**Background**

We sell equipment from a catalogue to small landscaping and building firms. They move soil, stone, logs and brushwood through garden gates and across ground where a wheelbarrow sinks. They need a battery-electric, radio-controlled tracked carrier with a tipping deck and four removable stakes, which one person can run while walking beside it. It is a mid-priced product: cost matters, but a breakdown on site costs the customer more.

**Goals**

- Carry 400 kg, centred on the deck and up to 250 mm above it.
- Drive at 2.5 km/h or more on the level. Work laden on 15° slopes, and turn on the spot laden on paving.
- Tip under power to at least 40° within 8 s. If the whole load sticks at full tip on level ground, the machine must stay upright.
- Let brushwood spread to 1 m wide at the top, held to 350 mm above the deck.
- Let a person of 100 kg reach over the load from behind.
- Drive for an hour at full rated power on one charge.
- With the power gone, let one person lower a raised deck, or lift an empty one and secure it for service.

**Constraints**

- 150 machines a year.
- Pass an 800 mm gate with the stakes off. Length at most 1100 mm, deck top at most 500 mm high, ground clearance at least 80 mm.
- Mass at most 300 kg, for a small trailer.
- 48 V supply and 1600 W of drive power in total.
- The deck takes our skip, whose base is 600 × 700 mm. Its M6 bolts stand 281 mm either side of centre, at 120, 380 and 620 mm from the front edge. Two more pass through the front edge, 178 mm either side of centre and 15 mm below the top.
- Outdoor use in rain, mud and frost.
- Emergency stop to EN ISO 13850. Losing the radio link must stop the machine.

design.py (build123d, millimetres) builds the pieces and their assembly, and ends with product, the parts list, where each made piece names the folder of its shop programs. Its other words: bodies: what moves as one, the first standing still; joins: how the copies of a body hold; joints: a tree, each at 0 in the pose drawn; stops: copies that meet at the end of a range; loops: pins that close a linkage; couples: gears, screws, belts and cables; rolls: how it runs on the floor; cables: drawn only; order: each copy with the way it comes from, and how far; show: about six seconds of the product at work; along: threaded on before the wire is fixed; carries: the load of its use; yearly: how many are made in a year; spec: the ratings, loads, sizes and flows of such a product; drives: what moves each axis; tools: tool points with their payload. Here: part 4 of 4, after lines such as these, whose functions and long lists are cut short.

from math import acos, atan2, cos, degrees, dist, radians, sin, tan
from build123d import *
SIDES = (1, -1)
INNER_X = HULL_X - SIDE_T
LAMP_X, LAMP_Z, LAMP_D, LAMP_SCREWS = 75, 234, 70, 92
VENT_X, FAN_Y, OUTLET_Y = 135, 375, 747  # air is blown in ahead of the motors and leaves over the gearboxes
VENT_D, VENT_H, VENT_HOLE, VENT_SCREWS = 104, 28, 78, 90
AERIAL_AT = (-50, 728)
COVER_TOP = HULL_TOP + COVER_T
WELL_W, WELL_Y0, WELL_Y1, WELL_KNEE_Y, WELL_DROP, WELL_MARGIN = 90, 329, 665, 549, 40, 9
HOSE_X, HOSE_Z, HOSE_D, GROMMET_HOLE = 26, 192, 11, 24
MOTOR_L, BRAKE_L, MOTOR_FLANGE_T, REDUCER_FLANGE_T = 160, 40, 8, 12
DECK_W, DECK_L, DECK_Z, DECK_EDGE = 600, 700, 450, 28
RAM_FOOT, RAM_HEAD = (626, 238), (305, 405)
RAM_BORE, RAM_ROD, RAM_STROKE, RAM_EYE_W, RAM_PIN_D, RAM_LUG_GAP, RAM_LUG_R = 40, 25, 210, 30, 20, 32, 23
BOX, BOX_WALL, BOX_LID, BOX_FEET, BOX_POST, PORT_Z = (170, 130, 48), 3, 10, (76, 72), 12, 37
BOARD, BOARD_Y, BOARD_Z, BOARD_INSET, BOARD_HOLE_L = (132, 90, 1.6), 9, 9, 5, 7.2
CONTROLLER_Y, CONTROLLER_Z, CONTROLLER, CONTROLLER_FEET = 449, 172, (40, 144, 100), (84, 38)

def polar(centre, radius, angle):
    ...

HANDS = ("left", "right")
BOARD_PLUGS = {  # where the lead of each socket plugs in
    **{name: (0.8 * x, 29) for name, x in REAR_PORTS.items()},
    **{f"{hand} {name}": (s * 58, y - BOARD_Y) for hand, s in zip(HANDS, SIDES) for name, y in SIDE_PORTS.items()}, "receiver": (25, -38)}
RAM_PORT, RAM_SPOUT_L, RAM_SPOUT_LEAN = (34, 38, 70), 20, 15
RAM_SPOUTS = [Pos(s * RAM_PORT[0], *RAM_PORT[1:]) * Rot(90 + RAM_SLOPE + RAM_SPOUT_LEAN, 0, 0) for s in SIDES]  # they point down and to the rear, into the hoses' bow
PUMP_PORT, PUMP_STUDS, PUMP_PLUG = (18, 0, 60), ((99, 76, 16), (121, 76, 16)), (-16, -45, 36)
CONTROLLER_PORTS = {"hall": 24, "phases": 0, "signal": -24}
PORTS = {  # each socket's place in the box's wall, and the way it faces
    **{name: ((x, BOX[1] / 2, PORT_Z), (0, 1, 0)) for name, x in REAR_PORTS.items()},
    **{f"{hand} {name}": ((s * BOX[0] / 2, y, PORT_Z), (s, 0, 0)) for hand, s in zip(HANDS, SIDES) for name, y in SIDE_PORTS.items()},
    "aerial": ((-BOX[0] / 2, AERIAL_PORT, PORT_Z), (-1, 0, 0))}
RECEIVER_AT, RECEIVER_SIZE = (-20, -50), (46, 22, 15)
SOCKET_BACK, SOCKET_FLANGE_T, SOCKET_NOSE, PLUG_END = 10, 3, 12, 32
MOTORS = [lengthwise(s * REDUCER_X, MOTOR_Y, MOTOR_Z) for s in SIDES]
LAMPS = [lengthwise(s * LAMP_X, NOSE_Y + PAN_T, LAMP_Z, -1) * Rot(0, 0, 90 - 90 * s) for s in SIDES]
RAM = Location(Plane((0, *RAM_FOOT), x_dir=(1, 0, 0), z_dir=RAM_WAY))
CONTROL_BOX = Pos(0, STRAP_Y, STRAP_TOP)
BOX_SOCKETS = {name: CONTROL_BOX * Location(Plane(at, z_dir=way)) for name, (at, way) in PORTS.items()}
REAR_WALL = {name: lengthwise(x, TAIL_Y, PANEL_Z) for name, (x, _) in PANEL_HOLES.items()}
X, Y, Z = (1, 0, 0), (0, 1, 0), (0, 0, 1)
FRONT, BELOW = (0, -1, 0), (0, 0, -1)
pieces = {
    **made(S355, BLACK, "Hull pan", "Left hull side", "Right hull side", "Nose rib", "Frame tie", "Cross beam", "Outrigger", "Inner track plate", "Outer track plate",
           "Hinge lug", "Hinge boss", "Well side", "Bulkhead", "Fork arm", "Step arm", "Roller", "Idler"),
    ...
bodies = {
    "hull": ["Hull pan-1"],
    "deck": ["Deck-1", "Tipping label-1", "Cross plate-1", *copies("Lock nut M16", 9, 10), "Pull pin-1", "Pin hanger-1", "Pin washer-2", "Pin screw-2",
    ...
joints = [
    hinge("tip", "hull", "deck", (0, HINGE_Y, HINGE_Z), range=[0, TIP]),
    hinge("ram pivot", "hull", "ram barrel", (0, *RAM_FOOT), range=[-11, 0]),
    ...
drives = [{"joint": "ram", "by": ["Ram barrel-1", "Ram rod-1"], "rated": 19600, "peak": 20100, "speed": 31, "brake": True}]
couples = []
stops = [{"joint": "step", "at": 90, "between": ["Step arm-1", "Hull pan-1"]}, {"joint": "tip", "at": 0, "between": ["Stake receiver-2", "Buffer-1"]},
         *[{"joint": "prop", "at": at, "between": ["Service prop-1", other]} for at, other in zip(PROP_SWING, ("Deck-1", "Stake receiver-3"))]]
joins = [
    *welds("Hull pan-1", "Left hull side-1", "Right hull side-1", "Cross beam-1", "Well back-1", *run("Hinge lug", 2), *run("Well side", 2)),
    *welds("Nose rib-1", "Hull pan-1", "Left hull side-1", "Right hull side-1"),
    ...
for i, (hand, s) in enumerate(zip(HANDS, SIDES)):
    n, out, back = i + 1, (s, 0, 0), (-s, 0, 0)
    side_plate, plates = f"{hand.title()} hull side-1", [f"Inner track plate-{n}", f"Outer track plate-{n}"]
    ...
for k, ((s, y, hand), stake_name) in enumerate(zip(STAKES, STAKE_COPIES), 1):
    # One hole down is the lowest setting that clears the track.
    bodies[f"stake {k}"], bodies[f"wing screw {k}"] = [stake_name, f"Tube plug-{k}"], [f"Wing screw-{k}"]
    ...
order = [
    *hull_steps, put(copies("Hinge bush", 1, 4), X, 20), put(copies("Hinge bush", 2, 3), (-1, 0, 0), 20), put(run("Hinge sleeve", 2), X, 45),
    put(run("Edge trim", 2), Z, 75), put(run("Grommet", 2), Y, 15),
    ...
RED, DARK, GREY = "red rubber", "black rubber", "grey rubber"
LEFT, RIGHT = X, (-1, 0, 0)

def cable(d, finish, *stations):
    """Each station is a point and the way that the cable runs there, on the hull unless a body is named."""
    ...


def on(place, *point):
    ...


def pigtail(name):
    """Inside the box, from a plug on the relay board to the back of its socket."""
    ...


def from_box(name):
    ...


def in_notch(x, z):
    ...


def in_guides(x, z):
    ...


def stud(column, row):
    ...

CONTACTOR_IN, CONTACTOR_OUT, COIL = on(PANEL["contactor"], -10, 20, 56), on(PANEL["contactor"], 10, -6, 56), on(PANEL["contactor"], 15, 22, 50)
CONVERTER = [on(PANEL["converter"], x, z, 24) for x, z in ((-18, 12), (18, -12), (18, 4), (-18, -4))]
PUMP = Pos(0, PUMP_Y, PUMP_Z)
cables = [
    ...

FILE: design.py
    cable(5, GREY, from_box("12 V"), in_notch(66, 343), *in_guides(60, 321), ((60, 676, 318), (0.1, 1, -0.3)), ((70, 715, 255), (0, 0.2, -1)), (CONVERTER[1], Y)),
    cable(6, GREY, from_box("panel"), in_notch(-76, 343), *in_guides(-60, 321), ((-58, 676, 338), (0.2, 1, 0.2)), (on(REAR_WALL["stop"], -4, -4, -44), Y)),
    cable(4, GREY, (on(REAR_WALL["stop"], 0, 5, -44), FRONT), ((-19, 720, 293), BELOW), (COIL, Y)),
    cable(4, GREY, (on(REAR_WALL["stop"], 5, -3, -44), FRONT), ((8, 738, 330), LEFT), (on(REAR_WALL["start"], 0, 0, -34), Y)),
    cable(5, GREY, from_box("pump"), in_notch(-66, 338), ((-58, 362, 300), (0.2, 0, -1)), ((-22, 358, 228), (0.4, 0, -1)), (on(PUMP, PUMP_PLUG[0], PUMP_PLUG[1] - 8, PUMP_PLUG[2]), Y)),
    cable(3, DARK, from_box("aerial"), ((-146, 166, 356), Y), ((-138, 250, 358), (0.3, 1, 0)), in_notch(-80, 356), *in_guides(-72, 324),
          ((-66, 690, 340), (0.2, 1, 0.2)), ((*AERIAL_AT, COVER_TOP - 12), Z)),
    cable(4, DARK, ((VENT_X - VENT_HOLE / 2 + 0.5, FAN_Y, COVER_TOP - 20), RIGHT), ((74, 402, 346), (-0.2, 1, -0.4)), *in_guides(66, 328),
          ((72, 684, 326), (0.1, 1, -0.3)), ((76, 724, 266), (0, 0.2, -1)), (CONVERTER[2], Y)),
    cable(4, DARK, ((VENT_HOLE / 2 - 0.5 - VENT_X, FAN_Y, COVER_TOP - 20), LEFT), ((-74, 402, 346), (0.2, 1, -0.4)), *in_guides(-66, 330),
          ((-62, 664, 346), (0.2, 1, 0.1)), ((-20, 686, 318), (1, 0, -1)), ((26, 716, 244), (0.1, 0.5, -1)), (CONVERTER[3], Y)),
    cable(3, DARK, (on(CONTROL_BOX, RECEIVER_AT[0] - RECEIVER_SIZE[0] / 2, RECEIVER_AT[1], BOX_WALL + 10), RIGHT),
          (on(BOX_SOCKETS["aerial"], 0, 0, -SOCKET_BACK), RIGHT)),
    *[pigtail(name) for name in PORTS if name in BOARD_PLUGS],
    *[cable(1.3, finish, (on(CONTROL_BOX, RECEIVER_AT[0] + pin, RECEIVER_AT[1], BOX_WALL + RECEIVER_SIZE[2]), Z), (on(CONTROL_BOX, 3 + pin, -40 - pin, 38), (1, 0.4, 0)),
            (on(CONTROL_BOX, BOARD_PLUGS["receiver"][0] + pin, BOARD_PLUGS["receiver"][1] + BOARD_Y, BOARD_Z + BOARD[2]), BELOW))
      for pin, finish in ((-2.5, GREY), (0, RED), (2.5, DARK))],
]
for i, (hand, s) in enumerate(zip(HANDS, SIDES)):
    out, back, x = (s, 0, 0), (-s, 0, 0), s * (INNER_X - 22)
    front, rear = CONTROLLER_Y - CONTROLLER[1] / 2 - 6, CONTROLLER_Y + CONTROLLER[1] / 2 + 6
    port = {name: (x, front, CONTROLLER_Z + z) for name, z in CONTROLLER_PORTS.items()}
    cables += [
        cable(7, RED, ((s * (INNER_X - 27), rear, CONTROLLER_Z), Y), ((s * 118, 590, 182), (-s, 0.6, 0)), ((s * 72, 660, 182), Y), (stud(3 - 3 * i, 1), Y)),
        cable(7, DARK, ((s * (INNER_X - 12), rear, CONTROLLER_Z), Y), ((s * 130, 604, 162), (-s, 0.7, -0.1)), ((s * 74, 680, 148), (-0.3 * s, 1, 0)), (stud(3 - 3 * i, -1), Y)),
        cable(10, DARK, (port["phases"], FRONT), ((x, front - 36, 206), Z), ((s * 166, front + 4, 242), Y), (on(MOTORS[i], -12 * s, 60, -148), Y)),
        cable(5, GREY, (port["hall"], FRONT), ((s * 178, front - 19, 215), Z), ((s * 183, front, 234), Y), (on(MOTORS[i], 12 * s, 60, -148), Y)),
        cable(5, GREY, from_box(f"{hand} brake"), ((s * 136, 238, 342), Y), in_notch(s * 86, 330), ((s * 112, 372, 302), (s, 0.8, -0.8)),
              (on(MOTORS[i], 0, 26, -MOTOR_L - BRAKE_L - 6), Y)),
        cable(5, GREY, from_box(f"{hand} drive"), ((s * 168, 240, 322), (0.3 * s, 0.7, -0.7)), ((s * 174, 290, 215), BELOW), (port["signal"], Y)),
        cable(5, DARK, from_box(f"{hand} lamp"), ((s * 140, 132, 336), FRONT), ((s * 142, 85, 290), BELOW), (on(LAMPS[i], LAMP_D / 2 + 6, 0, -20), back)),
        # Thermoplastic hose SAE 100R7, DN5, 210 bar, with G1/4 ends, bowed so that the ram can swing
        cable(HOSE_D, DARK, (on(PUMP, s * PUMP_PORT[0], *PUMP_PORT[1:]), Y), ((s * 19, 484, 221), (0, 1, -0.3)), ((s * HOSE_X, WELL_KNEE_Y, HOSE_Z), Y),
              ((s * 33, 597, 240), Z), (on(RAM * RAM_SPOUTS[i], 0, 0, RAM_SPOUT_L), (0, *polar((0, 0), 1, 90 + RAM_SPOUT_LEAN)), "ram barrel")),
    ]

product = {
    "name": "Tracked carrier with tipping deck",
    "yearly": 150,
    "pieces": pieces,
    "bodies": bodies,
    "joins": joins,
    "joints": joints,
    "loops": [{"between": ["ram rod", "deck"], "at": [0, *RAM_HEAD], "axis": list(X)}],
    "couples": couples,
    "stops": stops,
    "rolls": {"along": list(FRONT), "wheels": [[f"{hand} roller {k}", f"Roller-{3 * i + k}"] for i, hand in enumerate(HANDS) for k in (1, 2, 3)], "driven_by": "left roller 2"},
    "drives": drives,
    "tools": [{"on": "Deck-1", "at": [0, DECK_L / 2, DECK_Z], "payload_kg": 400}],
    "carries": [{"on": ["Deck-1"], "newtons": 3924}],
    "cables": cables,
    "order": order,
    "show": [{"move": {"left track": 540, "right track": 540}, "seconds": 1.5}, {"move": {"ram": RAM_STROKE}, "seconds": 2},
             {"move": {"ram": 0}, "seconds": 1.5}, {"move": {"left track": 0, "right track": 0}, "seconds": 1.5}],
    "spec": {"grams": 265000, "volts": 48, "watts": 1600,
             "work": [{"drive": "ram", "by": "fluid", "out": "tip", "travel": 44.5, "newtons": 1400000, "rated": 19600}]},  # the payload's moment, in N mm
}
